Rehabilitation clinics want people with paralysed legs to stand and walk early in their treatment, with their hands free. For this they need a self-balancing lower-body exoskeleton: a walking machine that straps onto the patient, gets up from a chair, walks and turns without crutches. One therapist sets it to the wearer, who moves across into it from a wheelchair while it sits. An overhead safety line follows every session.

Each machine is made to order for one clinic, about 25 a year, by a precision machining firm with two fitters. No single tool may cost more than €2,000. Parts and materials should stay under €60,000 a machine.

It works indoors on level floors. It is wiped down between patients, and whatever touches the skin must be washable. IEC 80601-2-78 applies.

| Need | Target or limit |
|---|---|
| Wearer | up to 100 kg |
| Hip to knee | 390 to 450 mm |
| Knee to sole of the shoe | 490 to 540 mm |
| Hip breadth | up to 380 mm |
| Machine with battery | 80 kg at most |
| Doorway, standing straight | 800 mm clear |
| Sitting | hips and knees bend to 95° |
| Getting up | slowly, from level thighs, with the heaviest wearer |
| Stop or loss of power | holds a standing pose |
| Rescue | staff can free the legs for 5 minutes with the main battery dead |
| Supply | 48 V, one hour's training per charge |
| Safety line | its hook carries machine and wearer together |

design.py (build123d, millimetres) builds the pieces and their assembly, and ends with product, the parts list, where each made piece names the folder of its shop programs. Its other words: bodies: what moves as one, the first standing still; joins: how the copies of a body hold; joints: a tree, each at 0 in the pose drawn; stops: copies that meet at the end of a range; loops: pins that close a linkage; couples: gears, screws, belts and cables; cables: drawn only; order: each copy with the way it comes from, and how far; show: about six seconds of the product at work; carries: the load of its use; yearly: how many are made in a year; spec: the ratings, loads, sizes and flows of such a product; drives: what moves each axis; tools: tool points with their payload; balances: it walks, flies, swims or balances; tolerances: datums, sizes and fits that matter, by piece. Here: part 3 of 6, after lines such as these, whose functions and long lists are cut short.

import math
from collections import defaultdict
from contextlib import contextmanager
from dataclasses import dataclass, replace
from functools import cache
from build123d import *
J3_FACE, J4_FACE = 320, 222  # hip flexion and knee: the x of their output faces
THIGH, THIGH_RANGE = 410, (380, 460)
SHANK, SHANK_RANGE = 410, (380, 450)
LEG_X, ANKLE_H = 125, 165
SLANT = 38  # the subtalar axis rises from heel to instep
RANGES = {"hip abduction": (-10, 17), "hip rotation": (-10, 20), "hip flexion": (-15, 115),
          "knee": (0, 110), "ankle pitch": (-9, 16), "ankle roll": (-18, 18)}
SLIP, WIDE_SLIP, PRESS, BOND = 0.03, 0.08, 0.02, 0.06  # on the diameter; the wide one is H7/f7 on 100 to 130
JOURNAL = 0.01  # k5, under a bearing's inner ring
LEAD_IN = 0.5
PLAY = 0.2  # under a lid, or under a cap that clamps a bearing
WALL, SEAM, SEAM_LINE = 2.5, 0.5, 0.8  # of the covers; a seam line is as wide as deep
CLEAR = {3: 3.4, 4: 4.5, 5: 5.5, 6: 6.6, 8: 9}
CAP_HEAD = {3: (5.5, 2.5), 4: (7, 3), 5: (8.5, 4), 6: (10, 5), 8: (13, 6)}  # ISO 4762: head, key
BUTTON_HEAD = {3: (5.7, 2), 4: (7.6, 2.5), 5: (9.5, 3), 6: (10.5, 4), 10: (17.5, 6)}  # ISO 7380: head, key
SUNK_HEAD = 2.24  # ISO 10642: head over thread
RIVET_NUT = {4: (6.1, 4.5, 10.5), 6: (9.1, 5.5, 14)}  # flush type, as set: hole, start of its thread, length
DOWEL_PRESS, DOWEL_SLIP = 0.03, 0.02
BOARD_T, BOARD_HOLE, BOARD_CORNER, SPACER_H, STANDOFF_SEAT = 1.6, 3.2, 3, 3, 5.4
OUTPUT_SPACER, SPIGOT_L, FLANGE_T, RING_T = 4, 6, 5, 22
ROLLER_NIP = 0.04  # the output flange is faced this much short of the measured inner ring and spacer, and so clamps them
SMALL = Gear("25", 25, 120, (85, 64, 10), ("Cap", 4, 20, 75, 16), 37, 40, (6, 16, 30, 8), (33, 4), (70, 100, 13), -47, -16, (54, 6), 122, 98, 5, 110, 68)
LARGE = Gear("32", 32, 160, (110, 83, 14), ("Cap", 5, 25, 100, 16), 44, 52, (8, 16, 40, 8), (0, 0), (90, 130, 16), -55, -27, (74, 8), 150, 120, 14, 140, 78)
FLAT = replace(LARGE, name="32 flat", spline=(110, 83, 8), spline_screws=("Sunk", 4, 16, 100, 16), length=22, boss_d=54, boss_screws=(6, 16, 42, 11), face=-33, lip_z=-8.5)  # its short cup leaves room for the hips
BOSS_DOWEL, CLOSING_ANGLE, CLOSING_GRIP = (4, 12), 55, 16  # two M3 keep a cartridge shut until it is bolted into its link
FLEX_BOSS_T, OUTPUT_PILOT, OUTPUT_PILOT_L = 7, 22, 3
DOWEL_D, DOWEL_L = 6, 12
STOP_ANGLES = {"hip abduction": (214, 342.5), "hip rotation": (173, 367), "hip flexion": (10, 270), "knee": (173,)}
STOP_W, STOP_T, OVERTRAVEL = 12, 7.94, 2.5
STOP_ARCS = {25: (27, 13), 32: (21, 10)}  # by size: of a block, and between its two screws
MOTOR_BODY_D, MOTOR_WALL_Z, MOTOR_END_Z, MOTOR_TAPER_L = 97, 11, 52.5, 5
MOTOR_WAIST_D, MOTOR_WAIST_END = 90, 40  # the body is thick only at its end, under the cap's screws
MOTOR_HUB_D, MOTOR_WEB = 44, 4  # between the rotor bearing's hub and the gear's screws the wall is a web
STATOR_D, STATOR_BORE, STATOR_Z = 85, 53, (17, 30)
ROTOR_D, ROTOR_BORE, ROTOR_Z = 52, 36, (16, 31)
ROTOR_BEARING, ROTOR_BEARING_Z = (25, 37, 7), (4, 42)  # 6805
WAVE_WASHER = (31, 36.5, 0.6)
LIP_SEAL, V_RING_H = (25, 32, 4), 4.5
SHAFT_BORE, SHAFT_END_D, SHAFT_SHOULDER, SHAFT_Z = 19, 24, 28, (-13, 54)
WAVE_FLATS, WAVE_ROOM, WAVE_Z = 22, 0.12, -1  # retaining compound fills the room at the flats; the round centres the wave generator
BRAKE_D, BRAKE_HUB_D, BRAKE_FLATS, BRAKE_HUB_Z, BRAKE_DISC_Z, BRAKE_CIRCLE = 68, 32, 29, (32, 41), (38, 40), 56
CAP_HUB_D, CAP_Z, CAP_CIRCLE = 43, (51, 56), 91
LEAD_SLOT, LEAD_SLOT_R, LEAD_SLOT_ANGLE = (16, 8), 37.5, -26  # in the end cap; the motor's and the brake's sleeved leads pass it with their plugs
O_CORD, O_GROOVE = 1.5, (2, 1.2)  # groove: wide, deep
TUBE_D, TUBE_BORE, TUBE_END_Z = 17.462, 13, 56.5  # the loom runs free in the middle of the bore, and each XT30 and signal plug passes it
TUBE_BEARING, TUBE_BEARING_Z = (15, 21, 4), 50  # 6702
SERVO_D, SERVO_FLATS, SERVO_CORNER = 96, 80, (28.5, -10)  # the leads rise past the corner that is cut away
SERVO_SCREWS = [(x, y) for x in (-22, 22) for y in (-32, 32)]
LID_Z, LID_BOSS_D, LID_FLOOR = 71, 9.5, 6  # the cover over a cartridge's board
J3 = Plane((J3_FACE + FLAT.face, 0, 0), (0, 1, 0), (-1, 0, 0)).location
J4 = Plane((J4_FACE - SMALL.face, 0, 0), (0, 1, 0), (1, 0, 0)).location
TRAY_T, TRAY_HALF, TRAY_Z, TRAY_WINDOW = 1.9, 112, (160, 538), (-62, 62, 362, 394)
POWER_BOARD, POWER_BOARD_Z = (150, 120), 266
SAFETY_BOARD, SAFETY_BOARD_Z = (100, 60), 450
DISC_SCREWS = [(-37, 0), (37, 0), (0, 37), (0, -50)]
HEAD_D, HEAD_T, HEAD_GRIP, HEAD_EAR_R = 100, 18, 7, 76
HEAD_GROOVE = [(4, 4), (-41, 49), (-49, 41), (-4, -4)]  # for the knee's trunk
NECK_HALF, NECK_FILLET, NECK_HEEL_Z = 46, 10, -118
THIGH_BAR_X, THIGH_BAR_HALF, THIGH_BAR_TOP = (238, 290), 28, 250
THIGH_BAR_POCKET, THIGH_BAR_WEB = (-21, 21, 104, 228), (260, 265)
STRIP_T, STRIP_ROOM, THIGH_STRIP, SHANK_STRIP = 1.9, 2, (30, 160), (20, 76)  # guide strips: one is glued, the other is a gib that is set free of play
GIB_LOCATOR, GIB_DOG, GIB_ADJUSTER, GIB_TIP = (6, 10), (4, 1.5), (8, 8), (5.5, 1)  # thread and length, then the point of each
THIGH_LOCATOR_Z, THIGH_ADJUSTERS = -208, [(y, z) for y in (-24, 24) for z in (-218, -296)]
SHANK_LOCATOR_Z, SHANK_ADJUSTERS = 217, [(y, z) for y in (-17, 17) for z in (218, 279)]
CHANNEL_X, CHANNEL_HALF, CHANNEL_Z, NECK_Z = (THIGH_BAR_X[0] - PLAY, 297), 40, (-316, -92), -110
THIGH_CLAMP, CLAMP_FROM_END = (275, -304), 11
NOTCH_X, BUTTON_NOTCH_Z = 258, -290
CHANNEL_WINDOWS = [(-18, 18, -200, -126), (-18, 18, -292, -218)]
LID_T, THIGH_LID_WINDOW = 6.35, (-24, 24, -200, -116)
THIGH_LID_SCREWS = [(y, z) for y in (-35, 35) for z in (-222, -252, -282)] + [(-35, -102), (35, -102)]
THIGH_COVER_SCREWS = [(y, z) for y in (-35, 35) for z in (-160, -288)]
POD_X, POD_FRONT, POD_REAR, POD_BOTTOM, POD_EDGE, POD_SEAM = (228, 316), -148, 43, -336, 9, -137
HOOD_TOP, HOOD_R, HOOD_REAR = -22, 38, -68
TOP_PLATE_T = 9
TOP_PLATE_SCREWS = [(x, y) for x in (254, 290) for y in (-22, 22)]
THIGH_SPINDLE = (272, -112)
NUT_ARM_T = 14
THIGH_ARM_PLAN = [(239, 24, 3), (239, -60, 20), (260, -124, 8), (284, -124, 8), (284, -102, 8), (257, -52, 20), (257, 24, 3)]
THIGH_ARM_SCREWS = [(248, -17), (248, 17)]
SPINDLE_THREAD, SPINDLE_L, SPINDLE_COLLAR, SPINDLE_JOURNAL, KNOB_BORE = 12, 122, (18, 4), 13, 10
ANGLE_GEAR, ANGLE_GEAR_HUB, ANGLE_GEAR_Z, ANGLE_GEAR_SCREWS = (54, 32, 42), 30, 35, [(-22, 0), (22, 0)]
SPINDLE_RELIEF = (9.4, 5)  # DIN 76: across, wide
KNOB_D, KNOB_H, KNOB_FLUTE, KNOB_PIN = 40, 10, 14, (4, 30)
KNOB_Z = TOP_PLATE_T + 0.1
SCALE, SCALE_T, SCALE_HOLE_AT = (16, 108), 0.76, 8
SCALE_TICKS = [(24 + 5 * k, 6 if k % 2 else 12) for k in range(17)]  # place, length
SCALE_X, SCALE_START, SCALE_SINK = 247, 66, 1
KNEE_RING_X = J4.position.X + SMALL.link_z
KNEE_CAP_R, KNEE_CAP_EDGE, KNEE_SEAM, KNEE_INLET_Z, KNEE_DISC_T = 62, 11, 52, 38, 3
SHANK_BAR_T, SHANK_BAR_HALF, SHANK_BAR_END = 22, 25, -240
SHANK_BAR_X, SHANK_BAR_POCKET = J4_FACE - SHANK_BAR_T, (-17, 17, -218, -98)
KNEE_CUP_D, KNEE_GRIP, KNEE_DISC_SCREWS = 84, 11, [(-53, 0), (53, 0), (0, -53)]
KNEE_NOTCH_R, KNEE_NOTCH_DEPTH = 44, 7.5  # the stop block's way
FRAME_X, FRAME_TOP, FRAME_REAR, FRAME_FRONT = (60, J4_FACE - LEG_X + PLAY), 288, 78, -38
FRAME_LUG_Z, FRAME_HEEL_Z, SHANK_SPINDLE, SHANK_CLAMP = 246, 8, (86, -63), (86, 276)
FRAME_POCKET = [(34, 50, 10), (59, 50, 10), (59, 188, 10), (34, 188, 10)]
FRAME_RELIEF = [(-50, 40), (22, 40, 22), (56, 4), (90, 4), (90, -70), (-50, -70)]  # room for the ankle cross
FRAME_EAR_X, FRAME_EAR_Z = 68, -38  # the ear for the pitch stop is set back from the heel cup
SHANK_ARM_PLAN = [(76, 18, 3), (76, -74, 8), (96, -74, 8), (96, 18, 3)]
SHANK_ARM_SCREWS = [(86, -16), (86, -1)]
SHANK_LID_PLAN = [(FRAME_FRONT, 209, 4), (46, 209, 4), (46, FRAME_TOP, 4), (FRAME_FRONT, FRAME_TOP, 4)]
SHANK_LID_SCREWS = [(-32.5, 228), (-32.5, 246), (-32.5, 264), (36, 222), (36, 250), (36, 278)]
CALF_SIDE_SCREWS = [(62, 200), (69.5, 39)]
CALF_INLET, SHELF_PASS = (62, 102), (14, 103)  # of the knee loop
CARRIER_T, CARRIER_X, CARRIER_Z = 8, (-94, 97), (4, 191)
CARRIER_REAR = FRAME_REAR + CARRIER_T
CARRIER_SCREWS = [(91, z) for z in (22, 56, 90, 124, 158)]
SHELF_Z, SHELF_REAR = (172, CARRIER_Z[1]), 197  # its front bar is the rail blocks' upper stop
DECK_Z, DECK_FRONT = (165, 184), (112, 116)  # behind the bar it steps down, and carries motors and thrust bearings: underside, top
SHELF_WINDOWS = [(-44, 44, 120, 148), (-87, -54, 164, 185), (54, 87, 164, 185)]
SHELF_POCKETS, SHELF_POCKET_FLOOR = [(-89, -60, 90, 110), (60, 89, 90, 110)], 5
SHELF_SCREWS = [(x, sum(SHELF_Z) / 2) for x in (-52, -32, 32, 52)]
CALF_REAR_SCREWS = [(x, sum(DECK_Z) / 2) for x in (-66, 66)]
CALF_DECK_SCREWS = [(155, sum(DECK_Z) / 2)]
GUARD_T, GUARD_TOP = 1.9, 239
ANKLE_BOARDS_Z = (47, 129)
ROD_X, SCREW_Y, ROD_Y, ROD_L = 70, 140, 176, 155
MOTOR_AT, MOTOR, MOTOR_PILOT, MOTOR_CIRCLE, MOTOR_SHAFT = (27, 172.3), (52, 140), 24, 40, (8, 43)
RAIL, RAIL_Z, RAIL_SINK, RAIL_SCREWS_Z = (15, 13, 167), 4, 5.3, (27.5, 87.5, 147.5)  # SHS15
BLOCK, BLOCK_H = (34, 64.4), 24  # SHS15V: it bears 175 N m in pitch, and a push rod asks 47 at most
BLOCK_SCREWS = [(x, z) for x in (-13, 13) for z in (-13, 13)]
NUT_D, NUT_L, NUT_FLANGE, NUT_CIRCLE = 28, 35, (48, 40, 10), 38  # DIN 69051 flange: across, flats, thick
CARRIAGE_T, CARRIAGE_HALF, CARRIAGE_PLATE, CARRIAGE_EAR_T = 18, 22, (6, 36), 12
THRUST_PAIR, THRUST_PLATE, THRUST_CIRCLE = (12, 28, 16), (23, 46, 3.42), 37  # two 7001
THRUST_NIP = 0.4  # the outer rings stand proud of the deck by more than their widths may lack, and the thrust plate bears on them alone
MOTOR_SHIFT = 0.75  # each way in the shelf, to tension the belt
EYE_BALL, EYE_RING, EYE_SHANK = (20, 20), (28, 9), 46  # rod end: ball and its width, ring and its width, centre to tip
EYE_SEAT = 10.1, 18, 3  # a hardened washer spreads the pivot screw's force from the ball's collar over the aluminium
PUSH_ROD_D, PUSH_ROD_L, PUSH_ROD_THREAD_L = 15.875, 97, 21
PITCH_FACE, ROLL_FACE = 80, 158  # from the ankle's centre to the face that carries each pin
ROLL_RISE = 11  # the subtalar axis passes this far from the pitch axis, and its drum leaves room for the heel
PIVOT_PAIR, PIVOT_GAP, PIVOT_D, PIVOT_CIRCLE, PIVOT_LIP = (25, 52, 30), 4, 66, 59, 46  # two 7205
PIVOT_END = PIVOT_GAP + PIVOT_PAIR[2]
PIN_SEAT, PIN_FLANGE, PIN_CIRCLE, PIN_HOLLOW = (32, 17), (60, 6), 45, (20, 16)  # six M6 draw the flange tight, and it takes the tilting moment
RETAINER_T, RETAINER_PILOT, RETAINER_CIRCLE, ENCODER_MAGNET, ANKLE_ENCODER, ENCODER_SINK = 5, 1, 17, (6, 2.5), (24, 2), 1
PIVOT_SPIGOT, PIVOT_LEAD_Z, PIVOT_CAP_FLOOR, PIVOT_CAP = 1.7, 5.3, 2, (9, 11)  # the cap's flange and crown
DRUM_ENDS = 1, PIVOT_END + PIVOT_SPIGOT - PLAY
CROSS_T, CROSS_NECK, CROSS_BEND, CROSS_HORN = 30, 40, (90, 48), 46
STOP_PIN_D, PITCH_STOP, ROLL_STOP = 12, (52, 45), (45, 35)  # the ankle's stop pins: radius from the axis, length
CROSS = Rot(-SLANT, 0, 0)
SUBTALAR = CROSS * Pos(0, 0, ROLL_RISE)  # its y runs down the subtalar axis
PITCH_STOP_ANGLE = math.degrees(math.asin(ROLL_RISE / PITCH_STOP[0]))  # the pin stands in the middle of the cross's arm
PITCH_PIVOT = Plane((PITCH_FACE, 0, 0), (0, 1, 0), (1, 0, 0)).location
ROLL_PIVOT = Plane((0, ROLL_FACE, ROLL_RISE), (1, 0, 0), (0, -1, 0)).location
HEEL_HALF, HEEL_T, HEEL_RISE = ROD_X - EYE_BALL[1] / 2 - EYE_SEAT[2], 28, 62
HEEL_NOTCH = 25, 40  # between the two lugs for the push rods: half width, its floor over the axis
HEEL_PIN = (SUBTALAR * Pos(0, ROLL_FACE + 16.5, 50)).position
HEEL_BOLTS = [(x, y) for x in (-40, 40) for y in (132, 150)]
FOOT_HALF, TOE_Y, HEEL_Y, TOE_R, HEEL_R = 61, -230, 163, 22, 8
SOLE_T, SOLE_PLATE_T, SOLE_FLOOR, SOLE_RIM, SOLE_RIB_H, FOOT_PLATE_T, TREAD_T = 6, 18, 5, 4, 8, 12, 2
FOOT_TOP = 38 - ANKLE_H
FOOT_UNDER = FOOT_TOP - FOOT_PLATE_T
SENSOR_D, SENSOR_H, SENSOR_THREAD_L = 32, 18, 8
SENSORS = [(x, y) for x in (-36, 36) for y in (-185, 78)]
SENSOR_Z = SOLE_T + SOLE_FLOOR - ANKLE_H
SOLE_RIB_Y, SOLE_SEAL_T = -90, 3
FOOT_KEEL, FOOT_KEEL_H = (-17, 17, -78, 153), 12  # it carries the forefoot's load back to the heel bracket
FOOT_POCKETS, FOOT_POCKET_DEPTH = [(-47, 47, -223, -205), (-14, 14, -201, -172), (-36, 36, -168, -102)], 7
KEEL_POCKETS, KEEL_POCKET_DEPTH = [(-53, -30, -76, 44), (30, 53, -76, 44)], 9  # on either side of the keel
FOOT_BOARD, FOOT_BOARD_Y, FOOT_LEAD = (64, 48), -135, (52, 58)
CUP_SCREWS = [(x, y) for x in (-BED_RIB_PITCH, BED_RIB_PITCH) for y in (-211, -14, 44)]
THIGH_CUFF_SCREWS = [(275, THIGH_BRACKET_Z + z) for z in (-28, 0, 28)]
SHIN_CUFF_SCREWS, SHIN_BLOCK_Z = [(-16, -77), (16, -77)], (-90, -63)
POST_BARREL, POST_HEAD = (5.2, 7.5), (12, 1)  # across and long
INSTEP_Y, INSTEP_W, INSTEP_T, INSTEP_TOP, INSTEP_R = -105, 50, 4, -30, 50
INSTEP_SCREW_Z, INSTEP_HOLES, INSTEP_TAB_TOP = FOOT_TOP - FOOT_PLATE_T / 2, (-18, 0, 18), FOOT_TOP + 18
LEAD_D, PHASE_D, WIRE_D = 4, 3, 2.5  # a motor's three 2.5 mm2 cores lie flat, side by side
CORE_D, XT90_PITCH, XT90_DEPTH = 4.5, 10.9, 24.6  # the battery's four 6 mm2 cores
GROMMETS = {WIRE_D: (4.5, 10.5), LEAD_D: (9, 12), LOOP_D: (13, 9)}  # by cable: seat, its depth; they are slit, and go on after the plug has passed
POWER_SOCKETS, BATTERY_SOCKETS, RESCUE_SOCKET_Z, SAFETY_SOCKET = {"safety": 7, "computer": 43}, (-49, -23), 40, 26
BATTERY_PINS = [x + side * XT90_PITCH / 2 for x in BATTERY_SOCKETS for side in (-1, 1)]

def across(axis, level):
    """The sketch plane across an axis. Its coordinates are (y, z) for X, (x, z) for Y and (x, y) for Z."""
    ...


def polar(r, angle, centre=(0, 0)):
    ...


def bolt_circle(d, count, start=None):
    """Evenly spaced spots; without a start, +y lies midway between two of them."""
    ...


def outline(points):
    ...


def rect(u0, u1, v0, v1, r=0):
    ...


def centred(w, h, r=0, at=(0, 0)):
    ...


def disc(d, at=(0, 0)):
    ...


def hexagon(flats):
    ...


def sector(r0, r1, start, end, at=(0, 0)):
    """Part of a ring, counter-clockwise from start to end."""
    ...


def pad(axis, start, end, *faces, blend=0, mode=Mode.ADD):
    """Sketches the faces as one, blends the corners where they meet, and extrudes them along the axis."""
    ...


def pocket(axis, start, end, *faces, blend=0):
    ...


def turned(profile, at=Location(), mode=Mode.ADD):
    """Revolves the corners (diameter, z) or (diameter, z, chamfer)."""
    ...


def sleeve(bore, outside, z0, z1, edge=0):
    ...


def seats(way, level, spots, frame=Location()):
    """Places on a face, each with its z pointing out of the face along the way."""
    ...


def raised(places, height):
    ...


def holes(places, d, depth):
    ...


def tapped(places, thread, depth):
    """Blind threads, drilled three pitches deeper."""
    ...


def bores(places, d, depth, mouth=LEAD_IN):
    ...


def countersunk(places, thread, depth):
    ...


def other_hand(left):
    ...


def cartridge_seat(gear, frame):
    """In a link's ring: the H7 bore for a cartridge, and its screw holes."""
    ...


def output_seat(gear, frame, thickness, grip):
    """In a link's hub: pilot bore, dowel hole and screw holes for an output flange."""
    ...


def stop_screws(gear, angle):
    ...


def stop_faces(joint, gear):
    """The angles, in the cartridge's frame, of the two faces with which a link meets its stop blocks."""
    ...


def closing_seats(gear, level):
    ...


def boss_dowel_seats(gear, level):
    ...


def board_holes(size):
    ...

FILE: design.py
# ================================================================ telescopic thigh and shank
def make_thigh_member():
    """Head, neck and channel. Both flanges are notched and drilled alike, so it serves either leg."""
    outer, guide, top = J3_FACE + HEAD_T, THIGH_BAR_HALF + STRIP_ROOM, CHANNEL_Z[1]
    stroke = THIGH_BAR_TOP - THIGH_RANGE[1], THIGH_BAR_TOP + NUT_ARM_T - THIGH_RANGE[0]
    neck, ears = rect(-NECK_HALF, NECK_HALF, top, 0), [-angle for angle in stop_faces("hip flexion", FLAT)[::-1]]
    elbow = [(CHANNEL_X[1], NECK_HEEL_Z), (outer, NECK_HEEL_Z), (outer, top + NECK_FILLET), (J3_FACE, top + NECK_FILLET), (J3_FACE, top, NECK_FILLET), (CHANNEL_X[1], top)]
    with BuildPart() as piece:
        pad("X", J3_FACE, outer, disc(HEAD_D), neck, blend=20)
        pad("X", J3_FACE, J3_FACE + HEAD_GRIP, disc(HEAD_D), neck, sector(HEAD_D / 4, HEAD_EAR_R, *ears), blend=10)
        pad("Y", -NECK_HALF, NECK_HALF, outline(elbow))
        pad("X", *CHANNEL_X, rect(-CHANNEL_HALF, CHANNEL_HALF, *CHANNEL_Z))
        pocket("X", CHANNEL_X[0], THIGH_BAR_X[1] + SLIP, rect(-guide, guide, CHANNEL_Z[0] - 20, NECK_Z, 10))
        pocket("X", *CHANNEL_X, *(rect(*window, 12) for window in CHANNEL_WINDOWS))
        for low, high in (stroke, (CHANNEL_Z[0], BUTTON_NOTCH_Z)):
            pocket("X", CHANNEL_X[0], NOTCH_X, rect(-CHANNEL_HALF, CHANNEL_HALF, low, high))
        pocket("X", J3_FACE + HEAD_GRIP, outer, outline(HEAD_GROOVE), outline([(-y, z) for y, z in HEAD_GROOVE]))
        output_seat(FLAT, J3, HEAD_T, HEAD_GRIP)
        holes(seats("+X", outer, DISC_SCREWS), 4, HEAD_T)
        tapped(seats("-X", CHANNEL_X[0], THIGH_LID_SCREWS), 5, 13)
        tapped(seats("+X", CHANNEL_X[1], THIGH_COVER_SCREWS), 4, 9)
        tapped(seats("+Z", top, TOP_PLATE_SCREWS), 5, 12.5)
        for way, y in (("-Y", -CHANNEL_HALF), ("+Y", CHANNEL_HALF)):
            holes(seats(way, y, [*THIGH_CUFF_SCREWS, (THIGH_CLAMP[0], THIGH_LOCATOR_Z)]), 6, CHANNEL_HALF - guide)
            holes(seats(way, y, [THIGH_CLAMP]), 8, CHANNEL_HALF - guide)
    return piece.part

def make_thigh_slider():
    """An H-section bar that ends in the ring of the knee drive."""
    with BuildPart() as piece:
        pad("X", *THIGH_BAR_X, rect(-THIGH_BAR_HALF, THIGH_BAR_HALF, 0, THIGH_BAR_TOP))
        pocket("X", *THIGH_BAR_X, disc(2 * KNEE_CAP_R + 2))
        pocket("X", THIGH_BAR_X[0], NOTCH_X - 1, rect(-CHANNEL_HALF, SCALE_SINK - THIGH_BAR_HALF, 0, THIGH_BAR_TOP), rect(THIGH_BAR_HALF - SCALE_SINK, CHANNEL_HALF, 0, THIGH_BAR_TOP))
        pad("X", KNEE_RING_X, KNEE_RING_X + RING_T, disc(SMALL.outside), centred(2 * (THIGH_BAR_HALF - SCALE_SINK), 90, at=(0, 45)), blend=7)
        pad("X", NOTCH_X - 1, KNEE_RING_X + RING_T, disc(SMALL.outside), centred(2 * THIGH_BAR_HALF, 90, at=(0, 45)), blend=7)
        for face, floor in zip(THIGH_BAR_X, THIGH_BAR_WEB):
            pocket("X", face, floor, rect(*THIGH_BAR_POCKET, 10))
        cartridge_seat(SMALL, J4)
        tapped(seats("+Z", THIGH_BAR_TOP, THIGH_ARM_SCREWS), 5, 13)
        for way, side in (("-Y", -1), ("+Y", 1)):
            tapped(seats(way, side * (THIGH_BAR_HALF - SCALE_SINK), [(SCALE_X, SCALE_START + SCALE_HOLE_AT)]), 6, 12)
    return piece.part


def make_thigh_lid():
    with BuildPart() as piece:
        pad("Z", 0, LID_T, rect(-CHANNEL_HALF, CHANNEL_HALF, *CHANNEL_Z, 4))
        pocket("Z", 0, LID_T, rect(*THIGH_LID_WINDOW, 12))
        holes(seats("+Z", LID_T, THIGH_LID_SCREWS), CLEAR[5], LID_T)
        holes(seats("+Z", LID_T, THIGH_ADJUSTERS), GIB_ADJUSTER[0], LID_T)
    return piece.part


def make_thigh_top():
    """Closes the thigh from above; its tongue is the bearing of the length spindle, and carries the angle gear."""
    half, tongue, front = J3_FACE - NECK_FILLET - THIGH_SPINDLE[0], ANGLE_GEAR[0] / 2 + 2, THIGH_SPINDLE[1] - ANGLE_GEAR[1] / 2
    side = [(tongue, front, 4), (tongue, HOOD_REAR - 5, 10), (half, HOOD_REAR + 1, 2), (half, POD_REAR, 2)]
    with BuildPart() as piece:
        pad("Z", 0, TOP_PLATE_T, outline(side + [(-x, y, r) for x, y, r in side[::-1]]))
        holes(seats("+Z", TOP_PLATE_T, ANGLE_GEAR_SCREWS, Pos(0, THIGH_SPINDLE[1], 0)), CLEAR[4], TOP_PLATE_T)
        bores(seats("+Z", TOP_PLATE_T, [(0, THIGH_SPINDLE[1])]), SPINDLE_JOURNAL, TOP_PLATE_T)
        countersunk(seats("+Z", TOP_PLATE_T, [(x - THIGH_SPINDLE[0], y) for x, y in TOP_PLATE_SCREWS]), 5, TOP_PLATE_T)
    return piece.part


def guide_strip(width, length, locator):
    """The clamp screw bears on its origin, and the locator's point stands in its hole."""
    with BuildPart() as piece:
        pad("Z", 0, STRIP_T, rect(-width / 2, width / 2, -CLAMP_FROM_END, length - CLAMP_FROM_END, 2))
        pocket("Z", 0, STRIP_T, disc(GIB_DOG[0] + 0.2, (0, locator)))
    return piece.part


def make_thigh_guide_strip():
    return guide_strip(*THIGH_STRIP, THIGH_LOCATOR_Z - THIGH_CLAMP[1])


def make_shank_guide_strip():
    return guide_strip(*SHANK_STRIP, SHANK_CLAMP[1] - SHANK_LOCATOR_Z)


def nut_arm(plan, spindle, screws):
    with BuildPart() as piece:
        pad("Z", -NUT_ARM_T / 2, NUT_ARM_T / 2, outline(plan))
        holes(seats("+Z", NUT_ARM_T / 2, [spindle]), SPINDLE_THREAD, NUT_ARM_T)
        holes(seats("+Z", NUT_ARM_T / 2, screws), CLEAR[5], NUT_ARM_T)
    return piece.part


def make_thigh_nut_arm():
    return nut_arm(THIGH_ARM_PLAN, THIGH_SPINDLE, THIGH_ARM_SCREWS)


def make_shank_nut_arm():
    return nut_arm(SHANK_ARM_PLAN, SHANK_SPINDLE, SHANK_ARM_SCREWS)


def make_length_spindle():
    """z = 0 is the collar's face under its bearing; the M12 thread locks itself."""
    (collar, t), journal, seat, top = SPINDLE_COLLAR, SPINDLE_JOURNAL - 2 * SLIP, KNOB_BORE - SLIP, KNOB_Z + KNOB_H
    relief, start = SPINDLE_RELIEF[0], -t - SPINDLE_RELIEF[1]
    with BuildPart() as piece:
        turned([(0, -SPINDLE_L), (SPINDLE_THREAD, -SPINDLE_L, 1.2), (SPINDLE_THREAD, start), (relief, start), (relief, -t), (collar, -t, 0.3), (collar, 0, 0.3),
                (journal, 0), (journal, KNOB_Z, 0.3), (seat, KNOB_Z), (seat, top, LEAD_IN), (0, top)])
        pocket("Y", -seat, seat, disc(KNOB_PIN[0] - 0.01, (0, KNOB_Z + KNOB_H / 2)))
    return piece.part


def make_length_knob():
    with BuildPart() as piece:
        pad("Z", 0, KNOB_H, disc(KNOB_D))
        pocket("Z", 0, KNOB_H, *(disc(KNOB_FLUTE, spot) for spot in bolt_circle(KNOB_D + KNOB_FLUTE - 5, 6, 90)))
        bores(seats("+Z", KNOB_H, [(0, 0)]), KNOB_BORE, KNOB_H)
        pocket("Y", -KNOB_D, KNOB_D, disc(KNOB_PIN[0] + 0.1, (0, KNOB_H / 2)))
    return piece.part


@cache
def make_left_shank_slider():
    """A cup on the knee's output with a bar below it. The notch in its rim meets the stop block just past each end of the knee's range."""
    notch = sector(KNEE_NOTCH_R, SMALL.outside, *stop_faces("knee", SMALL)[::-1])
    with BuildPart() as piece:
        pad("X", SHANK_BAR_X, J4_FACE, disc(SMALL.outside), rect(-SHANK_BAR_HALF, SHANK_BAR_HALF, SHANK_BAR_END, 0), blend=10)
        pocket("X", SHANK_BAR_X, J4_FACE - KNEE_GRIP, disc(KNEE_CUP_D), rect(*SHANK_BAR_POCKET, 10))
        pocket("X", J4_FACE - SCALE_SINK, J4_FACE, rect(-SCALE[0] / 2 - 1, SCALE[0] / 2 + 1, -SCALE_START - SCALE[1] - 2, 2 - SCALE_START, 4.5))
        pocket("X", J4_FACE - KNEE_NOTCH_DEPTH, J4_FACE, notch.fillet_2d(4.5, notch.vertices()))
        output_seat(SMALL, J4, KNEE_GRIP, KNEE_GRIP)
        tapped(seats("-X", SHANK_BAR_X, KNEE_DISC_SCREWS), 3, 7)
        holes(seats("-X", SHANK_BAR_X, [(0, -SCALE_START - SCALE_HOLE_AT)]), 6, SHANK_BAR_T)
        holes(seats("-X", SHANK_BAR_X, SHIN_CUFF_SCREWS), CLEAR[6], SHANK_BAR_T)
        tapped(seats("-Z", SHANK_BAR_END, [(LEG_X + x, y) for x, y in SHANK_ARM_SCREWS]), 5, 13)
    return piece.part


def make_right_shank_slider():
    return other_hand(make_left_shank_slider())


@cache
def make_left_shank_frame():
    """Channel for the slider, lug for the spindle, a strut behind the calf, and the eye of the ankle pin with the slot that ends its pitch."""
    guide, lug = SHANK_BAR_HALF + STRIP_ROOM, SHANK_SPINDLE[1] - 9.5
    low, high = SHANK_RANGE[0] + SHANK_BAR_END - NUT_ARM_T, SHANK_RANGE[1] + SHANK_BAR_END  # the nut arm's two stops
    eye, swept = PITCH_FACE - PIN_SEAT[1], [PITCH_STOP_ANGLE - SLANT - angle - math.copysign(OVERTRAVEL, angle) for angle in RANGES["ankle pitch"][::-1]]
    side = [(FRAME_REAR, FRAME_HEEL_Z, 6), (FRAME_REAR, 236, 10), (48, FRAME_TOP, 6), (FRAME_FRONT, FRAME_TOP, 3), (FRAME_FRONT, FRAME_LUG_Z + TOP_PLATE_T, 6),
            (lug, FRAME_LUG_Z + TOP_PLATE_T), (lug, FRAME_LUG_Z), (FRAME_FRONT, FRAME_LUG_Z, 7), (FRAME_FRONT, 180, 10), (guide, 164, 7), (guide, low, 7),
            (12, low), (22, 70, 30), (-20, 14), (-4, -20), (24, -62, 12), (55, -41, 30)]
    with BuildPart() as piece:
        pad("X", *FRAME_X, outline(side), disc(PIVOT_D), blend=12)
        pocket("X", SHANK_BAR_X - LEG_X - SLIP, FRAME_X[1], rect(-guide, guide, 150, FRAME_TOP), rect(FRAME_FRONT, 0, 150, high))
        pocket("X", PITCH_FACE, FRAME_X[1], outline(FRAME_RELIEF))
        pocket("X", FRAME_X[0] + 6, FRAME_X[1], outline(FRAME_POCKET))
        pocket("X", FRAME_X[0], eye, outline(FRAME_RELIEF))
        pocket("X", FRAME_X[0], FRAME_EAR_X, rect(FRAME_FRONT, FRAME_REAR, 2 * FRAME_EAR_Z, FRAME_EAR_Z))
        with BuildSketch(across("X", PITCH_FACE)):
            SlotArc(Edge.make_three_point_arc(*(polar(PITCH_STOP[0], angle) for angle in (swept[0], sum(swept) / 2, swept[1]))), STOP_PIN_D + 2 * PLAY)
        extrude(amount=DRUM_ENDS[1] - PITCH_STOP[1] - SEAM, mode=Mode.SUBTRACT)
        bores(seats("-X", eye, [(0, 0)]), *PIN_SEAT)
        holes(pin_screws(CROSS * PITCH_PIVOT, 0), 6, PIN_SEAT[1])
        bores(seats("+Z", FRAME_LUG_Z + TOP_PLATE_T, [SHANK_SPINDLE]), SPINDLE_JOURNAL, TOP_PLATE_T)
        holes(seats("-Y", FRAME_FRONT, [SHANK_CLAMP]), 8, -FRAME_FRONT - guide)
        holes(seats("-Y", FRAME_FRONT, [(SHANK_CLAMP[0], SHANK_LOCATOR_Z)]), GIB_LOCATOR[0], -FRAME_FRONT - guide)
        tapped(seats("+X", FRAME_X[1], SHANK_LID_SCREWS) + seats("+Y", FRAME_REAR, CARRIER_SCREWS), 5, 13)
        tapped(seats("+X", FRAME_X[1], CALF_SIDE_SCREWS), 4, 9)
    return piece.part


def make_right_shank_frame():
    return other_hand(make_left_shank_frame())


def make_shank_lid():
    with BuildPart() as piece:
        pad("Z", -LID_T / 2, LID_T / 2, outline(SHANK_LID_PLAN))
        holes(seats("+Z", LID_T / 2, SHANK_LID_SCREWS), CLEAR[5], LID_T)
        holes(seats("+Z", LID_T / 2, SHANK_ADJUSTERS), GIB_ADJUSTER[0], LID_T)
    return piece.part


def make_length_scale():
    """Read at the channel's edge; a tick every 5 mm."""
    half = SCALE[0] / 2
    with BuildPart() as piece:
        pad("Z", 0, SCALE_T, rect(-half, half, 0, SCALE[1], 3))
        pocket("Z", 0, SCALE_T, disc(CLEAR[6], (0, SCALE_HOLE_AT)))
        pocket("Z", SCALE_T - 0.3, SCALE_T, *(centred(length, 0.2, at=(0, y)) for y, length in SCALE_TICKS))
    return piece.part


# ================================================================ ankle drives
def ankle_board_places():
    return [Plane((0, CARRIER_REAR, z), (1, 0, 0), (0, 1, 0)).location for z in ANKLE_BOARDS_Z]


def make_ankle_carrier():
    """The front wall of the calf box: it carries both rails and both servo boards."""
    face = CARRIER_T / 2
    rails = [(side * ROD_X, z) for side in (-1, 1) for z in RAIL_SCREWS_Z]
    boards = [(x, level + z) for level in ANKLE_BOARDS_Z for x, z in SERVO_SCREWS]
    with BuildPart() as piece:
        pad("Y", -face, face, rect(*CARRIER_X, *CARRIER_Z, 4))
        holes(seats("+Y", face, CARRIER_SCREWS + SHELF_SCREWS), CLEAR[5], CARRIER_T)
        holes(seats("+Y", face, rails), 4, CARRIER_T)
        holes(seats("+Y", face, boards), 3, CARRIER_T)
    return piece.part


def make_belt_guard():
    """Closes the calf box above the carrier, toward the wearer."""
    with BuildPart() as piece:
        pad("Z", -GUARD_T / 2, GUARD_T / 2, outline([(CARRIER_X[0], SHELF_Z[0], 3), (FRAME_X[0] - 1, SHELF_Z[0], 3), (FRAME_X[0] - 1, GUARD_TOP, 3), (CARRIER_X[0], GUARD_TOP, 16)]))
        holes(seats("+Z", GUARD_T / 2, SHELF_SCREWS), CLEAR[5], GUARD_T)
    return piece.part


def make_motor_shelf():
    half, t = -CARRIER_X[0], SHELF_Z[1] - SHELF_Z[0]
    with BuildPart() as piece:
        pad("Z", DECK_Z[0], SHELF_Z[1], outline([(-half, CARRIER_REAR), (half, CARRIER_REAR), (half, SHELF_REAR, 18), (-half, SHELF_REAR, 18)]))
        pocket("Z", DECK_Z[0], SHELF_Z[0], rect(-half, half, CARRIER_REAR, DECK_FRONT[0]))
        pocket("Z", DECK_Z[1], SHELF_Z[1], rect(-half, half, DECK_FRONT[1], SHELF_REAR))
        for side in (-1, 1):
            screw, motor = Pos(side * ROD_X, SCREW_Y, DECK_Z[1]), Pos(side * MOTOR_AT[0], MOTOR_AT[1], DECK_Z[1])
            bores([screw], THRUST_PAIR[1], THRUST_PAIR[2] - THRUST_NIP)
            holes([screw], THRUST_PLATE[0], t)
            tapped(seats("+Z", 0, bolt_circle(THRUST_CIRCLE, 3, 90), screw), 4, 10)
            holes([motor], MOTOR_PILOT + 2 * MOTOR_SHIFT, t)
            holes(seats("+Z", 0, bolt_circle(MOTOR_CIRCLE, 4), motor), 4 + 2 * MOTOR_SHIFT, t)
            holes([Pos(side * SHELF_PASS[0], SHELF_PASS[1], SHELF_Z[1])], 16, t)
        pocket("Z", *DECK_Z, *(rect(*window, 10) for window in SHELF_WINDOWS))
        pocket("Z", SHELF_Z[0] + SHELF_POCKET_FLOOR, SHELF_Z[1], *(rect(*window, 7) for window in SHELF_POCKETS))
        tapped(seats("-Y", CARRIER_REAR, SHELF_SCREWS), 5, 13)
        tapped(seats("+Y", SHELF_REAR, CALF_REAR_SCREWS) + seats("-X", -half, CALF_DECK_SCREWS) + seats("+X", half, CALF_DECK_SCREWS), 4, 9)
    return piece.part


def make_carriage():
    """Joins ball nut, rail block and the push rod's upper eye. Turned over, it serves the other side."""
    half, t, front, pin = CARRIAGE_HALF, CARRIAGE_T / 2, CARRIER_REAR + BLOCK_H - SCREW_Y, ROD_Y - SCREW_Y
    ear, back = EYE_BALL[1] / 2 + EYE_SEAT[2], 20
    outer = ear + CARRIAGE_EAR_T
    with BuildPart() as piece:
        pad("Z", -t, t, outline([(-half, front), (outer, front), (outer, pin + 10, 2), (ear, pin + 10, 2), (ear, back, 7), (-half, back, 12)]))
        pad("Z", -CARRIAGE_PLATE[1] / 2, CARRIAGE_PLATE[1] / 2, rect(-half, outer, front, front + CARRIAGE_PLATE[0]))
        bores(seats("+Z", t, [(0, 0)]) + seats("-Z", -t, [(0, 0)]), NUT_D, CARRIAGE_T)
        holes(seats("+Z", t, bolt_circle(NUT_CIRCLE, 4)), 5, CARRIAGE_T)
        holes(seats("-Y", front, BLOCK_SCREWS), CLEAR[4], CARRIAGE_PLATE[0])
        holes(seats("+X", outer, [(pin, 0)]), 10, CARRIAGE_EAR_T)
    return piece.part


def make_thrust_plate():
    bore, outside, t = THRUST_PLATE
    with BuildPart() as piece:
        sleeve(bore, outside, 0, t)
        holes(seats("+Z", t, bolt_circle(THRUST_CIRCLE, 3, 90)), CLEAR[4], t)
    return piece.part


def make_push_rod():
    end = PUSH_ROD_L / 2
    with BuildPart() as piece:
        turned([(0, -end), (PUSH_ROD_D, -end, LEAD_IN), (PUSH_ROD_D, end, LEAD_IN), (0, end)])
        tapped(seats("+Z", end, [(0, 0)]) + seats("-Z", -end, [(0, 0)]), 10, PUSH_ROD_THREAD_L)
    return piece.part


# ================================================================ ankle and foot
def pin_screws(pivot, grip=PIN_FLANGE[1]):
    return seats("-Z", -PIN_SEAT[1] - grip, bolt_circle(PIN_CIRCLE, 6), pivot)


def roll_stop_seats():
    """Two pins in the heel bracket, which the cross's arm and horn meet."""
    angle = math.degrees(math.asin((CROSS_T + STOP_PIN_D) / 2 / ROLL_STOP[0])) + RANGES["ankle roll"][1] + OVERTRAVEL
    return seats("+Z", 0, [polar(ROLL_STOP[0], either) for either in (angle, 180 - angle)], CROSS * ROLL_PIVOT)


@cache
def make_left_ankle_cross():
    """Two bearing drums at right angles, and the arm that leads round the heel from one to the other."""
    (near, far), (bend_y, bend_x), arm = DRUM_ENDS, CROSS_BEND, (ROLL_RISE - CROSS_T / 2, ROLL_RISE + CROSS_T / 2)
    x0, x1, y0, y1 = PITCH_FACE + near, PITCH_FACE + far, ROLL_FACE - far, ROLL_FACE - near
    with BuildPart() as piece:
        pad("Z", *arm, outline([(x0, 0), (x1, 0), (x1, bend_y + 4, 40), (bend_x + 8, y1, 40), (0, y1), (0, y0), (bend_x, y0, 12), (x0, bend_y, 12)]))
        pad("X", x0, x1, disc(PIVOT_D), rect(0, PITCH_STOP[0], *arm), blend=10)
        pad("Y", y0, y1, disc(PIVOT_D, (0, ROLL_RISE)), rect(-CROSS_HORN, CROSS_NECK, *arm), blend=10)
        for pivot in (PITCH_PIVOT, ROLL_PIVOT):
            bores(raised([pivot], far), PIVOT_PAIR[1], far - PIVOT_GAP)
            holes(raised([pivot], far), PIVOT_LIP, far)
            tapped(seats("+Z", far, bolt_circle(PIVOT_CIRCLE, 6), pivot), 3, 10)
        holes(seats("+X", x1, [polar(PITCH_STOP[0], PITCH_STOP_ANGLE)]), STOP_PIN_D - DOWEL_PRESS, far)
    return piece.part


def make_right_ankle_cross():
    return other_hand(make_left_ankle_cross())


def make_ankle_pin():
    (d, length), (flange, t), journal, end = PIN_SEAT, PIN_FLANGE, PIVOT_PAIR[0], PIVOT_END - RETAINER_PILOT - PLAY
    seat, back, (hollow_d, deep) = d - PRESS, -length - t, PIN_HOLLOW
    with BuildPart() as piece:
        turned([(0, back + deep), (hollow_d, back + deep), (hollow_d, back), (flange, back, 0.3), (flange, -length), (seat, -length), (seat, PIVOT_GAP, LEAD_IN),
                (journal, PIVOT_GAP), (journal, end, LEAD_IN), (0, end)])
        countersunk(pin_screws(Location()), 6, t)
        tapped(seats("+Z", end, bolt_circle(RETAINER_CIRCLE, 3)), 4, 12)
    return piece.part


def make_pin_retainer():
    """Clamps the inner rings, in whose bore it centres the encoder's magnet."""
    pilot, recess, floor = PIVOT_PAIR[0] - SLIP, ENCODER_MAGNET[0] + 0.1, RETAINER_T - ENCODER_SINK
    with BuildPart() as piece:
        turned([(0, -RETAINER_PILOT), (pilot, -RETAINER_PILOT, 0.3), (pilot, 0), (PIN_SEAT[0], 0, 0.3), (PIN_SEAT[0], RETAINER_T, 0.3), (recess, RETAINER_T), (recess, floor), (0, floor)])
        countersunk(seats("+Z", RETAINER_T, bolt_circle(RETAINER_CIRCLE, 3)), 4, RETAINER_T + RETAINER_PILOT)
    return piece.part


def make_pivot_cap():
    """Its spigot clamps the outer rings, and centres the recess for the joint's encoder in their bore."""
    (flange, crown), spigot, recess = PIVOT_CAP, PIVOT_PAIR[1] - SLIP, ANKLE_ENCODER[0] + 0.1
    floor = crown - PIVOT_CAP_FLOOR
    with BuildPart() as piece:
        turned([(PIVOT_LIP, 0, 0.3), (spigot, 0, 0.3), (spigot, PIVOT_SPIGOT), (PIVOT_D, PIVOT_SPIGOT, 0.3), (PIVOT_D, flange, LEAD_IN), (PIVOT_PAIR[1], flange), (PIVOT_PAIR[1], crown, 1.5),
                (0, crown), (0, floor), (recess, floor), (recess, floor - ENCODER_SINK), (PIVOT_LIP, floor - ENCODER_SINK)])
        holes(seats("+Z", flange, bolt_circle(PIVOT_CIRCLE, 6)), CLEAR[3], flange)
        holes(seats("+Y", PIVOT_D / 2, [(0, PIVOT_LEAD_Z)]), GROMMETS[WIRE_D][0], 12)
    return piece.part


def make_heel_bracket():
    """A wedge square to the subtalar axis, for the roll pin and, at its top, both push rods."""
    def spot(along, up):
        return tuple((SUBTALAR * Pos(0, along, up)).position)[1:]

    sin, cos, rear = math.sin(math.radians(SLANT)), math.cos(math.radians(SLANT)), ROLL_FACE + HEEL_T
    side = [spot(ROLL_FACE, (FOOT_TOP + ROLL_FACE * sin) / cos - ROLL_RISE), (HEEL_Y, FOOT_TOP), (*spot(rear, (HEEL_Y - rear * cos) / sin - ROLL_RISE), 12),
            (*spot(rear, HEEL_RISE), 10), (*spot(ROLL_FACE, HEEL_RISE), 10)]
    with BuildPart() as piece:
        pad("X", -HEEL_HALF, HEEL_HALF, outline(side))
        chamfer(piece.edges().filter_by(Axis.X).sort_by(Axis.Y)[0], 2)
        extrude(CROSS * ROLL_PIVOT * rect(-HEEL_NOTCH[0], HEEL_NOTCH[0], HEEL_NOTCH[1], 2 * HEEL_RISE, 10), -HEEL_T, mode=Mode.SUBTRACT)
        holes([CROSS * ROLL_PIVOT], *PIN_SEAT)
        holes(raised([CROSS * ROLL_PIVOT], -PIN_SEAT[1]), PIN_FLANGE[0] + 1, 60)
        holes(pin_screws(CROSS * ROLL_PIVOT, 0), 6, PIN_SEAT[1])
        holes(roll_stop_seats(), STOP_PIN_D - DOWEL_PRESS, HEEL_T)
        tapped(seats("-Z", FOOT_TOP, HEEL_BOLTS), 8, 15)
        for way, side in (("-X", -1), ("+X", 1)):
            tapped(seats(way, side * HEEL_HALF, [(HEEL_PIN.Y, HEEL_PIN.Z)]), 10, 23)
    return piece.part


def foot_plan(inset=0, front=TOE_Y, rear=HEEL_Y):
    half, toe = FOOT_HALF - inset, TOE_R - inset if front == TOE_Y else HEEL_R
    return outline([(-half, front + inset, toe), (half, front + inset, toe), (half, rear - inset, HEEL_R), (-half, rear - inset, HEEL_R)])


def foot_board_place():
    return Pos(0, FOOT_BOARD_Y, FOOT_UNDER + FOOT_POCKET_DEPTH) * Rot(0, 180, 0)


def instep_seats(outset=0):
    spots = [(INSTEP_Y + w, INSTEP_SCREW_Z) for w in INSTEP_HOLES]
    return [seats(way, side * (FOOT_HALF + outset), spots) for way, side in (("-X", -1), ("+X", 1))]


def make_foot_plate():
    with BuildPart() as piece:
        pad("Z", FOOT_UNDER, FOOT_TOP, foot_plan())
        pad("Z", FOOT_UNDER - FOOT_KEEL_H, FOOT_UNDER, rect(*FOOT_KEEL, 10))
        pocket("Z", FOOT_UNDER, FOOT_UNDER + FOOT_POCKET_DEPTH, *(rect(*window, 7) for window in FOOT_POCKETS))
        pocket("Z", FOOT_UNDER, FOOT_UNDER + KEEL_POCKET_DEPTH, *(rect(*window, 7) for window in KEEL_POCKETS))
        pocket("Z", FOOT_UNDER, SENSOR_Z + SENSOR_H, *(disc(SENSOR_D + 2, spot) for spot in SENSORS))
        countersunk(seats("+Z", FOOT_TOP, SENSORS), 6, FOOT_PLATE_T)
        holes(seats("+Z", FOOT_TOP, HEEL_BOLTS), CLEAR[8], FOOT_PLATE_T)
        holes(seats("+Z", FOOT_TOP, [(side * FOOT_LEAD[0], FOOT_LEAD[1]) for side in (-1, 1)]), GROMMETS[LEAD_D][0], FOOT_PLATE_T)
        holes(seats("+Z", FOOT_TOP, CUP_SCREWS), 4, FOOT_PLATE_T)
        holes(seats("+Z", 0, board_holes(FOOT_BOARD), foot_board_place()), 3, FOOT_PLATE_T - FOOT_POCKET_DEPTH)
        tapped(sum(instep_seats(), []), 4, 12)
    return piece.part


def make_sole_plate():
    """A ribbed tray that hangs on the four force sensors alone."""
    low, bays = SOLE_T - ANKLE_H, [TOE_Y, SOLE_RIB_Y, HEEL_Y]
    with BuildPart() as piece:
        pad("Z", low, low + SOLE_PLATE_T, foot_plan())
        pocket("Z", SENSOR_Z + SOLE_RIB_H, low + SOLE_PLATE_T, foot_plan(SOLE_RIM))
        pocket("Z", SENSOR_Z, low + SOLE_PLATE_T, *(foot_plan(SOLE_RIM, front, rear) for front, rear in zip(bays, bays[1:])))
        countersunk(seats("-Z", low, SENSORS), 6, SOLE_FLOOR)
    return piece.part


# ================================================================ drive cartridges
def bearing_housing(gear, *joints):
    """Tapped for its link, and for the stop blocks of these joints on either leg. It stays clear of the motor housing, and bears on the outer ring alone."""
    seat, front, rear = gear.roller[1], gear.face + 1, gear.flange_z - PLAY
    spots = bolt_circle(gear.link_circle, 8)
    for angle in (either for joint in joints for angle in STOP_ANGLES[joint] for either in (angle, 180 - angle)):
        spots += [stop for stop in stop_screws(gear, angle) if all(math.dist(stop, spot) > 1 for spot in spots)]
    with BuildPart() as piece:
        turned([(seat - 8, front, 0.3), (gear.outside, front, LEAD_IN), (gear.outside, rear, LEAD_IN), (seat, rear, 1), (seat, gear.roller_z), (seat - 8, gear.roller_z)])
        holes(seats("+Z", rear, spots), 5, rear - front)
        holes(closing_seats(gear, front), CLEAR[3], rear - front)
        holes(closing_seats(gear, front), CAP_HEAD[3][0] + 0.7, gear.flange_z - CLOSING_GRIP - front)
    return piece.part

def motor_housing(gear):
    """Its spigot clamps the crossed roller's outer ring; gear and stator seat on either side of its wall."""
    spigot, pilot, seat, groove = gear.roller[1] - WIDE_SLIP, gear.pilot - WIDE_SLIP, gear.spline[0], gear.spigot_z + O_GROOVE[0]
    floor, (_, thread, _, circle, count) = gear.roller[1] - 2 * O_GROOVE[1], gear.spline_screws
    with BuildPart() as piece:
        turned([(seat + 4, gear.spigot_z), (spigot, gear.spigot_z, LEAD_IN), (spigot, groove), (floor, groove), (floor, groove + O_GROOVE[0]), (spigot, groove + O_GROOVE[0]),
                (spigot, gear.flange_z), (gear.outside, gear.flange_z, LEAD_IN), (gear.outside, gear.link_z, LEAD_IN), (pilot, gear.link_z),
                (pilot, gear.pilot_end), (MOTOR_BODY_D, gear.pilot_end + MOTOR_TAPER_L), (MOTOR_BODY_D, gear.waist_z), (MOTOR_WAIST_D, gear.waist_z),
                (MOTOR_WAIST_D, MOTOR_WAIST_END), (MOTOR_BODY_D, MOTOR_WAIST_END), (MOTOR_BODY_D, MOTOR_END_Z, 0.3), (STATOR_D, MOTOR_END_Z, LEAD_IN),
                (STATOR_D, STATOR_Z[0]), (STATOR_D - 4, STATOR_Z[0]), (STATOR_D - 4, MOTOR_WALL_Z), (ROTOR_BEARING[1], MOTOR_WALL_Z, LEAD_IN),
                (ROTOR_BEARING[1], LIP_SEAL[2]), (LIP_SEAL[1], LIP_SEAL[2]), (LIP_SEAL[1], 0, LEAD_IN), (seat, 0), (seat, -gear.spline[2], LEAD_IN), (seat + 4, -gear.spline[2])])
        pocket("Z", MOTOR_WEB, MOTOR_WALL_Z, disc(gear.web_d) - disc(MOTOR_HUB_D))
        places = seats("-Z", 0, bolt_circle(circle, count))
        if circle < STATOR_D:
            holes(places, thread, MOTOR_WALL_Z)
        else:
            tapped(places, thread, 12.5)
        holes(seats("+Z", gear.link_z, bolt_circle(gear.link_circle, 8)), CLEAR[5], FLANGE_T)
        holes(closing_seats(gear, gear.flange_z), 3, FLANGE_T)
        tapped(seats("+Z", MOTOR_END_Z, bolt_circle(CAP_CIRCLE, 8, 0)), 3, 8)
    return piece.part


def output_flange(gear):
    seat, pilot, nose, lip = gear.roller[0] + JOURNAL, OUTPUT_PILOT - SLIP, gear.face - OUTPUT_PILOT_L, gear.spigot_z - ROLLER_NIP
    bore, floor, (thread, _, circle, count) = TUBE_BEARING[0], FLEX_BOSS_T - 2 - gear.length, gear.boss_screws
    with BuildPart() as piece:
        turned([(bore, nose, LEAD_IN), (pilot, nose, LEAD_IN), (pilot, gear.face), (seat, gear.face, LEAD_IN), (seat, lip), (seat + 8, lip), (seat + 8, gear.lip_z, 0.3),
                (seat - 5, gear.lip_z, 0.3), (seat - 5, floor, LEAD_IN), (gear.boss_d, floor, 0.3), (gear.boss_d, -gear.length), (bore, -gear.length, LEAD_IN)])
        holes(seats("-Z", gear.face, bolt_circle(*gear.output_circle)), 6, floor - gear.face)
        holes(seats("-Z", gear.face, bolt_circle(circle, count)), thread, -gear.length - gear.face)
        holes(seats("-Z", gear.face, [(0, gear.output_circle[0] / 2)]), DOWEL_D - DOWEL_PRESS, floor - gear.face)
        for place in boss_dowel_seats(gear, -gear.length):
            holes([place], BOSS_DOWEL[0] - DOWEL_PRESS, -gear.length - gear.face)
    return piece.part


def output_spacer(gear):
    """Between the driven link and the crossed roller's inner ring."""
    with BuildPart() as piece:
        sleeve(gear.roller[0] + 0.1, gear.roller[0] + 9, gear.face, gear.roller_z, 0.3)
    return piece.part


def cable_tube(gear):
    """Guards the trunks from the rotor, and brings the output's angle back to the board. It is pressed into the flange, and runs in a bearing at the code ring."""
    nose, seat, journal = gear.face - OUTPUT_PILOT_L, TUBE_BEARING[0] + 2 * PRESS, TUBE_BEARING[0] + JOURNAL
    with BuildPart() as piece:
        turned([(TUBE_BORE, nose, 0.3), (seat, nose, 0.3), (seat, -gear.length), (TUBE_D, -gear.length, 0.2), (TUBE_D, TUBE_BEARING_Z, LEAD_IN),
                (journal, TUBE_BEARING_Z), (journal, TUBE_END_Z, 0.3), (TUBE_BORE, TUBE_END_Z, 0.3)])
    return piece.part


def stop_plan(gear):
    r, half = gear.link_circle / 2, STOP_ARCS[gear.size][0] / 2
    return sector(r - STOP_W / 2, r + STOP_W / 2, -half, half)


def stop_block(gear):
    with BuildPart() as piece:
        pad("Z", -STOP_T, 0, stop_plan(gear))
        countersunk(seats("-Z", -STOP_T, stop_screws(gear, 0)), 5, STOP_T)
    return piece.part


def make_stop_block_25():
    return stop_block(SMALL)


def make_stop_block_32():
    return stop_block(LARGE)


def make_bearing_housing_25():
    return bearing_housing(SMALL, "hip rotation", "knee")


def make_bearing_housing_32():
    return bearing_housing(LARGE, "hip abduction", "hip flexion")


def make_motor_housing_25():
    return motor_housing(SMALL)


def make_motor_housing_32():
    return motor_housing(LARGE)


def make_motor_housing_32_flat():
    return motor_housing(FLAT)


def make_output_flange_25():
    return output_flange(SMALL)


def make_output_flange_32():
    return output_flange(LARGE)


def make_output_flange_32_flat():
    return output_flange(FLAT)


def make_output_spacer_25():
    return output_spacer(SMALL)


def make_output_spacer_32():
    return output_spacer(LARGE)


def make_cable_tube_25():
    return cable_tube(SMALL)


def make_cable_tube_32():
    return cable_tube(LARGE)


def make_cable_tube_32_flat():
    return cable_tube(FLAT)


def make_end_cap():
    (inner, outer), start, seat = CAP_Z, ROTOR_BEARING_Z[1], ROTOR_BEARING[1]
    shoulder, spigot = start + ROTOR_BEARING[2] + WAVE_WASHER[2], STATOR_D - SLIP
    with BuildPart() as piece:
        turned([(seat, start, LEAD_IN), (CAP_HUB_D, start, 0.3), (CAP_HUB_D, inner), (spigot, inner, 0.3), (spigot, MOTOR_END_Z), (MOTOR_BODY_D, MOTOR_END_Z, 0.3),
                (MOTOR_BODY_D, outer, 0.3), (seat - 3, outer, 0.3), (seat - 3, shoulder), (seat, shoulder)])
        holes(seats("+Z", outer, bolt_circle(CAP_CIRCLE, 8, 0)), CLEAR[3], outer - inner)
        countersunk(seats("+Z", outer, bolt_circle(BRAKE_CIRCLE, 3, 90)), 3, outer - inner)
        holes(seats("+Z", outer, SERVO_SCREWS), 3, outer - inner)
        with BuildSketch(across("Z", inner)):
            with Locations(polar(LEAD_SLOT_R, LEAD_SLOT_ANGLE)):
                SlotOverall(*LEAD_SLOT, rotation=LEAD_SLOT_ANGLE + 90)
        extrude(amount=outer - inner, mode=Mode.SUBTRACT)
    return piece.part


def make_rotor_shaft():
    """Hollow, with two flats for the wave generator and two for the brake disc; the cable tube's bearing floats in its rear end."""
    (front, rear), end, journal, seat, shoulder = SHAFT_Z, SHAFT_END_D - SLIP, ROTOR_BEARING[0] + JOURNAL, ROTOR_BORE - BOND, SHAFT_SHOULDER
    recess, floor = TUBE_BEARING[1], TUBE_BEARING_Z - 0.7
    with BuildPart() as piece:
        turned([(SHAFT_BORE, front, 0.3), (end, front, LEAD_IN), (end, WAVE_Z), (journal, WAVE_Z + LEAD_IN), (journal, MOTOR_WALL_Z), (shoulder, MOTOR_WALL_Z),
                (shoulder, ROTOR_Z[0] - 3), (ROTOR_BORE + 3, ROTOR_Z[0] - 3, 0.3), (ROTOR_BORE + 3, ROTOR_Z[0]), (seat, ROTOR_Z[0]), (seat, BRAKE_HUB_Z[0], LEAD_IN),
                (BRAKE_HUB_D, BRAKE_HUB_Z[0]), (BRAKE_HUB_D, BRAKE_HUB_Z[1], LEAD_IN), (shoulder, BRAKE_HUB_Z[1]), (shoulder, ROTOR_BEARING_Z[1]),
                (journal, ROTOR_BEARING_Z[1]), (journal, CAP_Z[0] - 1), (end, CAP_Z[0]), (end, rear, 0.3), (recess, rear, 0.3), (recess, floor), (SHAFT_BORE, floor)])
        for flats, span in ((WAVE_FLATS - WAVE_ROOM, (front, WAVE_Z)), (BRAKE_FLATS, (BRAKE_HUB_Z[0] + 3, BRAKE_HUB_Z[1]))):
            pocket("Z", *span, *(centred(10, 30, at=(side * (flats / 2 + 5), 0)) for side in (-1, 1)))
    return piece.part


# ================================================================ circuit boards
def peg_holes(ways, x, mouth, inward):
    """For a right-angle Micro-Fit 3.0 header."""
    holes(seats("+Z", BOARD_T, [(x + side * (1.5 * ways - 3.65), mouth + inward * 4.68) for side in (-1, 1)]), 3, BOARD_T)


def make_servo_board():
    x, y = SERVO_CORNER
    with BuildPart() as piece:
        pad("Z", 0, BOARD_T, disc(SERVO_D) & centred(2 * SERVO_D, SERVO_FLATS))
        pocket("Z", 0, BOARD_T, disc(TUBE_BORE), rect(x, SERVO_D, -SERVO_D, y, 2),
               *(disc(LID_BOSS_D + 1, spot) for spot in bolt_circle(CAP_CIRCLE, 4)))
        holes(seats("+Z", BOARD_T, SERVO_SCREWS), BOARD_HOLE, BOARD_T)
    return piece.part


def square_board(size, *sockets):
    """sockets: (ways, x, +1 on the upper edge or -1 on the lower)."""
    with BuildPart() as piece:
        pad("Z", 0, BOARD_T, centred(*size, BOARD_CORNER))
        for ways, x, edge in sockets:
            peg_holes(ways, x, edge * size[1] / 2, -edge)
        holes(seats("+Z", BOARD_T, board_holes(size)), BOARD_HOLE, BOARD_T)
    return piece.part


def make_power_board():
    pins = [(x, POWER_BOARD[1] / 2 - XT90_DEPTH) for x in BATTERY_PINS]
    with BuildPart() as piece:
        add(square_board(POWER_BOARD, (12, POWER_SOCKETS["computer"], 1), (8, POWER_SOCKETS["safety"], 1)))
        holes(seats("+Z", BOARD_T, pins), 3.8, BOARD_T)
    return piece.part


def make_safety_board():
    return square_board(SAFETY_BOARD, (8, SAFETY_SOCKET, -1), (4, 0, 1))


def make_foot_board():
    return square_board(FOOT_BOARD)


# ================================================================ bought parts
def make_cap_screw(d, length):
    head, key = CAP_HEAD[d]
    with BuildPart() as piece:
        turned([(0, -length), (d, -length, 0.1 * d), (d, 0), (head, 0), (head, d, 0.1 * d), (0, d)])
        pocket("Z", 0.45 * d, d, hexagon(key))
    return piece.part


def make_button_screw(d, length):
    head, key = BUTTON_HEAD[d]
    with BuildPart() as piece:
        turned([(0, -length), (d, -length, 0.1 * d), (d, 0), (head, 0), (head, 0.15 * d), (1.3 * key, 0.55 * d), (0, 0.55 * d)])
        pocket("Z", 0.2 * d, d, hexagon(key))
    return piece.part


def make_sunk_screw(d, length):
    head = SUNK_HEAD * d
    with BuildPart() as piece:
        turned([(0, -length), (d, -length, 0.1 * d), (d, (d - head) / 2), (head, 0), (0, 0)])
        pocket("Z", -0.44 * d, 0, hexagon(BUTTON_HEAD[d][1]))
    return piece.part


def make_set_screw(d, length):
    with BuildPart() as piece:
        turned([(0, -length), (d, -length, 0.1 * d), (d, 0), (0, 0)])
        pocket("Z", -0.6 * d, 0, hexagon(d / 2))
    return piece.part


def make_pointed_screw(size, point, start):
    """A set screw with a turned point, which reaches from start to the thread."""
    (d, length), (tip, reach) = size, point
    with BuildPart() as piece:
        turned([(0, start), (tip, start, 0.2), (tip, start + reach), (d, start + reach, 0.3), (d, start + length), (0, start + length)])
        pocket("Z", start + length - d / 2, start + length, hexagon(d / 2))
    return piece.part


def make_tapping_screw(d, length):
    with BuildPart() as piece:
        turned([(0, -length), (d, -length, 0.25 * d), (d, 0), (1.9 * d, 0), (1.9 * d, 0.7 * d, 0.25 * d), (0, 0.7 * d)])
    return piece.part


def make_dowel(d, length):
    with BuildPart() as piece:
        turned([(0, 0), (d, 0, 0.1 * d), (d, length, 0.1 * d), (0, length)])
    return piece.part


def make_ring(bore, outside, width):
    """Washers, spacers, seals, magnet rings."""
    with BuildPart() as piece:
        sleeve(bore, outside, 0, width)
    return piece.part


def make_clinch_standoff():
    shank, end = STANDOFF_SEAT + 4 * PRESS, 0.3 - TRAY_T
    with BuildPart() as piece:
        turned([(3, end), (shank, end, 0.3), (shank, 0), (6.5, 0), (6.5, SPACER_H), (3, SPACER_H)])
    return piece.part


def make_rivet_nut(d):
    hole, start, length = RIVET_NUT[d]
    with BuildPart() as piece:
        turned([(d, -length), (hole + 0.1, -length, LEAD_IN), (hole + 0.1, 0), (d + 0.8, 0), (d + 0.8, -start), (d, -start)])
    return piece.part


def make_binding_post():
    (d, length), (head, t) = POST_BARREL, POST_HEAD
    with BuildPart() as piece:
        turned([(0, 0), (4, 0), (4, -length), (d, -length, 0.2), (d, 0), (head, 0), (head, t, LEAD_IN), (0, t)])
    return piece.part


def make_grommet(d):
    seat, deep = GROMMETS[d]
    with BuildPart() as piece:
        turned([(d, -deep), (seat + 0.4, -deep, LEAD_IN), (seat + 0.4, 0), (seat + 2.5, 0), (seat + 2.5, 1.5), (d + 1.5, 7), (d, 7)])
    return piece.part


def make_cable_bush(bore, seat, length):
    """Keeps the cores off the mouth of a cable tube."""
    with BuildPart() as piece:
        sleeve(bore, seat + 0.4, 0, length, 0.4)
    return piece.part


def make_inner_ring(bore, outside, width, share=0.32):
    race = bore + share * (outside - bore)
    with BuildPart() as piece:
        sleeve(bore, race, 0, width, 0.3)
        sleeve(bore, (race + outside) / 2, width / 3, 2 * width / 3)
    return piece.part


def make_outer_ring(bore, outside, width, share=0.32):
    race, play = bore + share * (outside - bore), 2 * SLIP
    ridge, low, high = (race + outside) / 2 + play, width / 3 - SLIP, 2 * width / 3 + SLIP
    with BuildPart() as piece:
        turned([(race + play, 0, 0.3), (outside, 0, 0.3), (outside, width, 0.3), (race + play, width, 0.3), (race + play, high), (ridge, high), (ridge, low), (race + play, low)])
    return piece.part
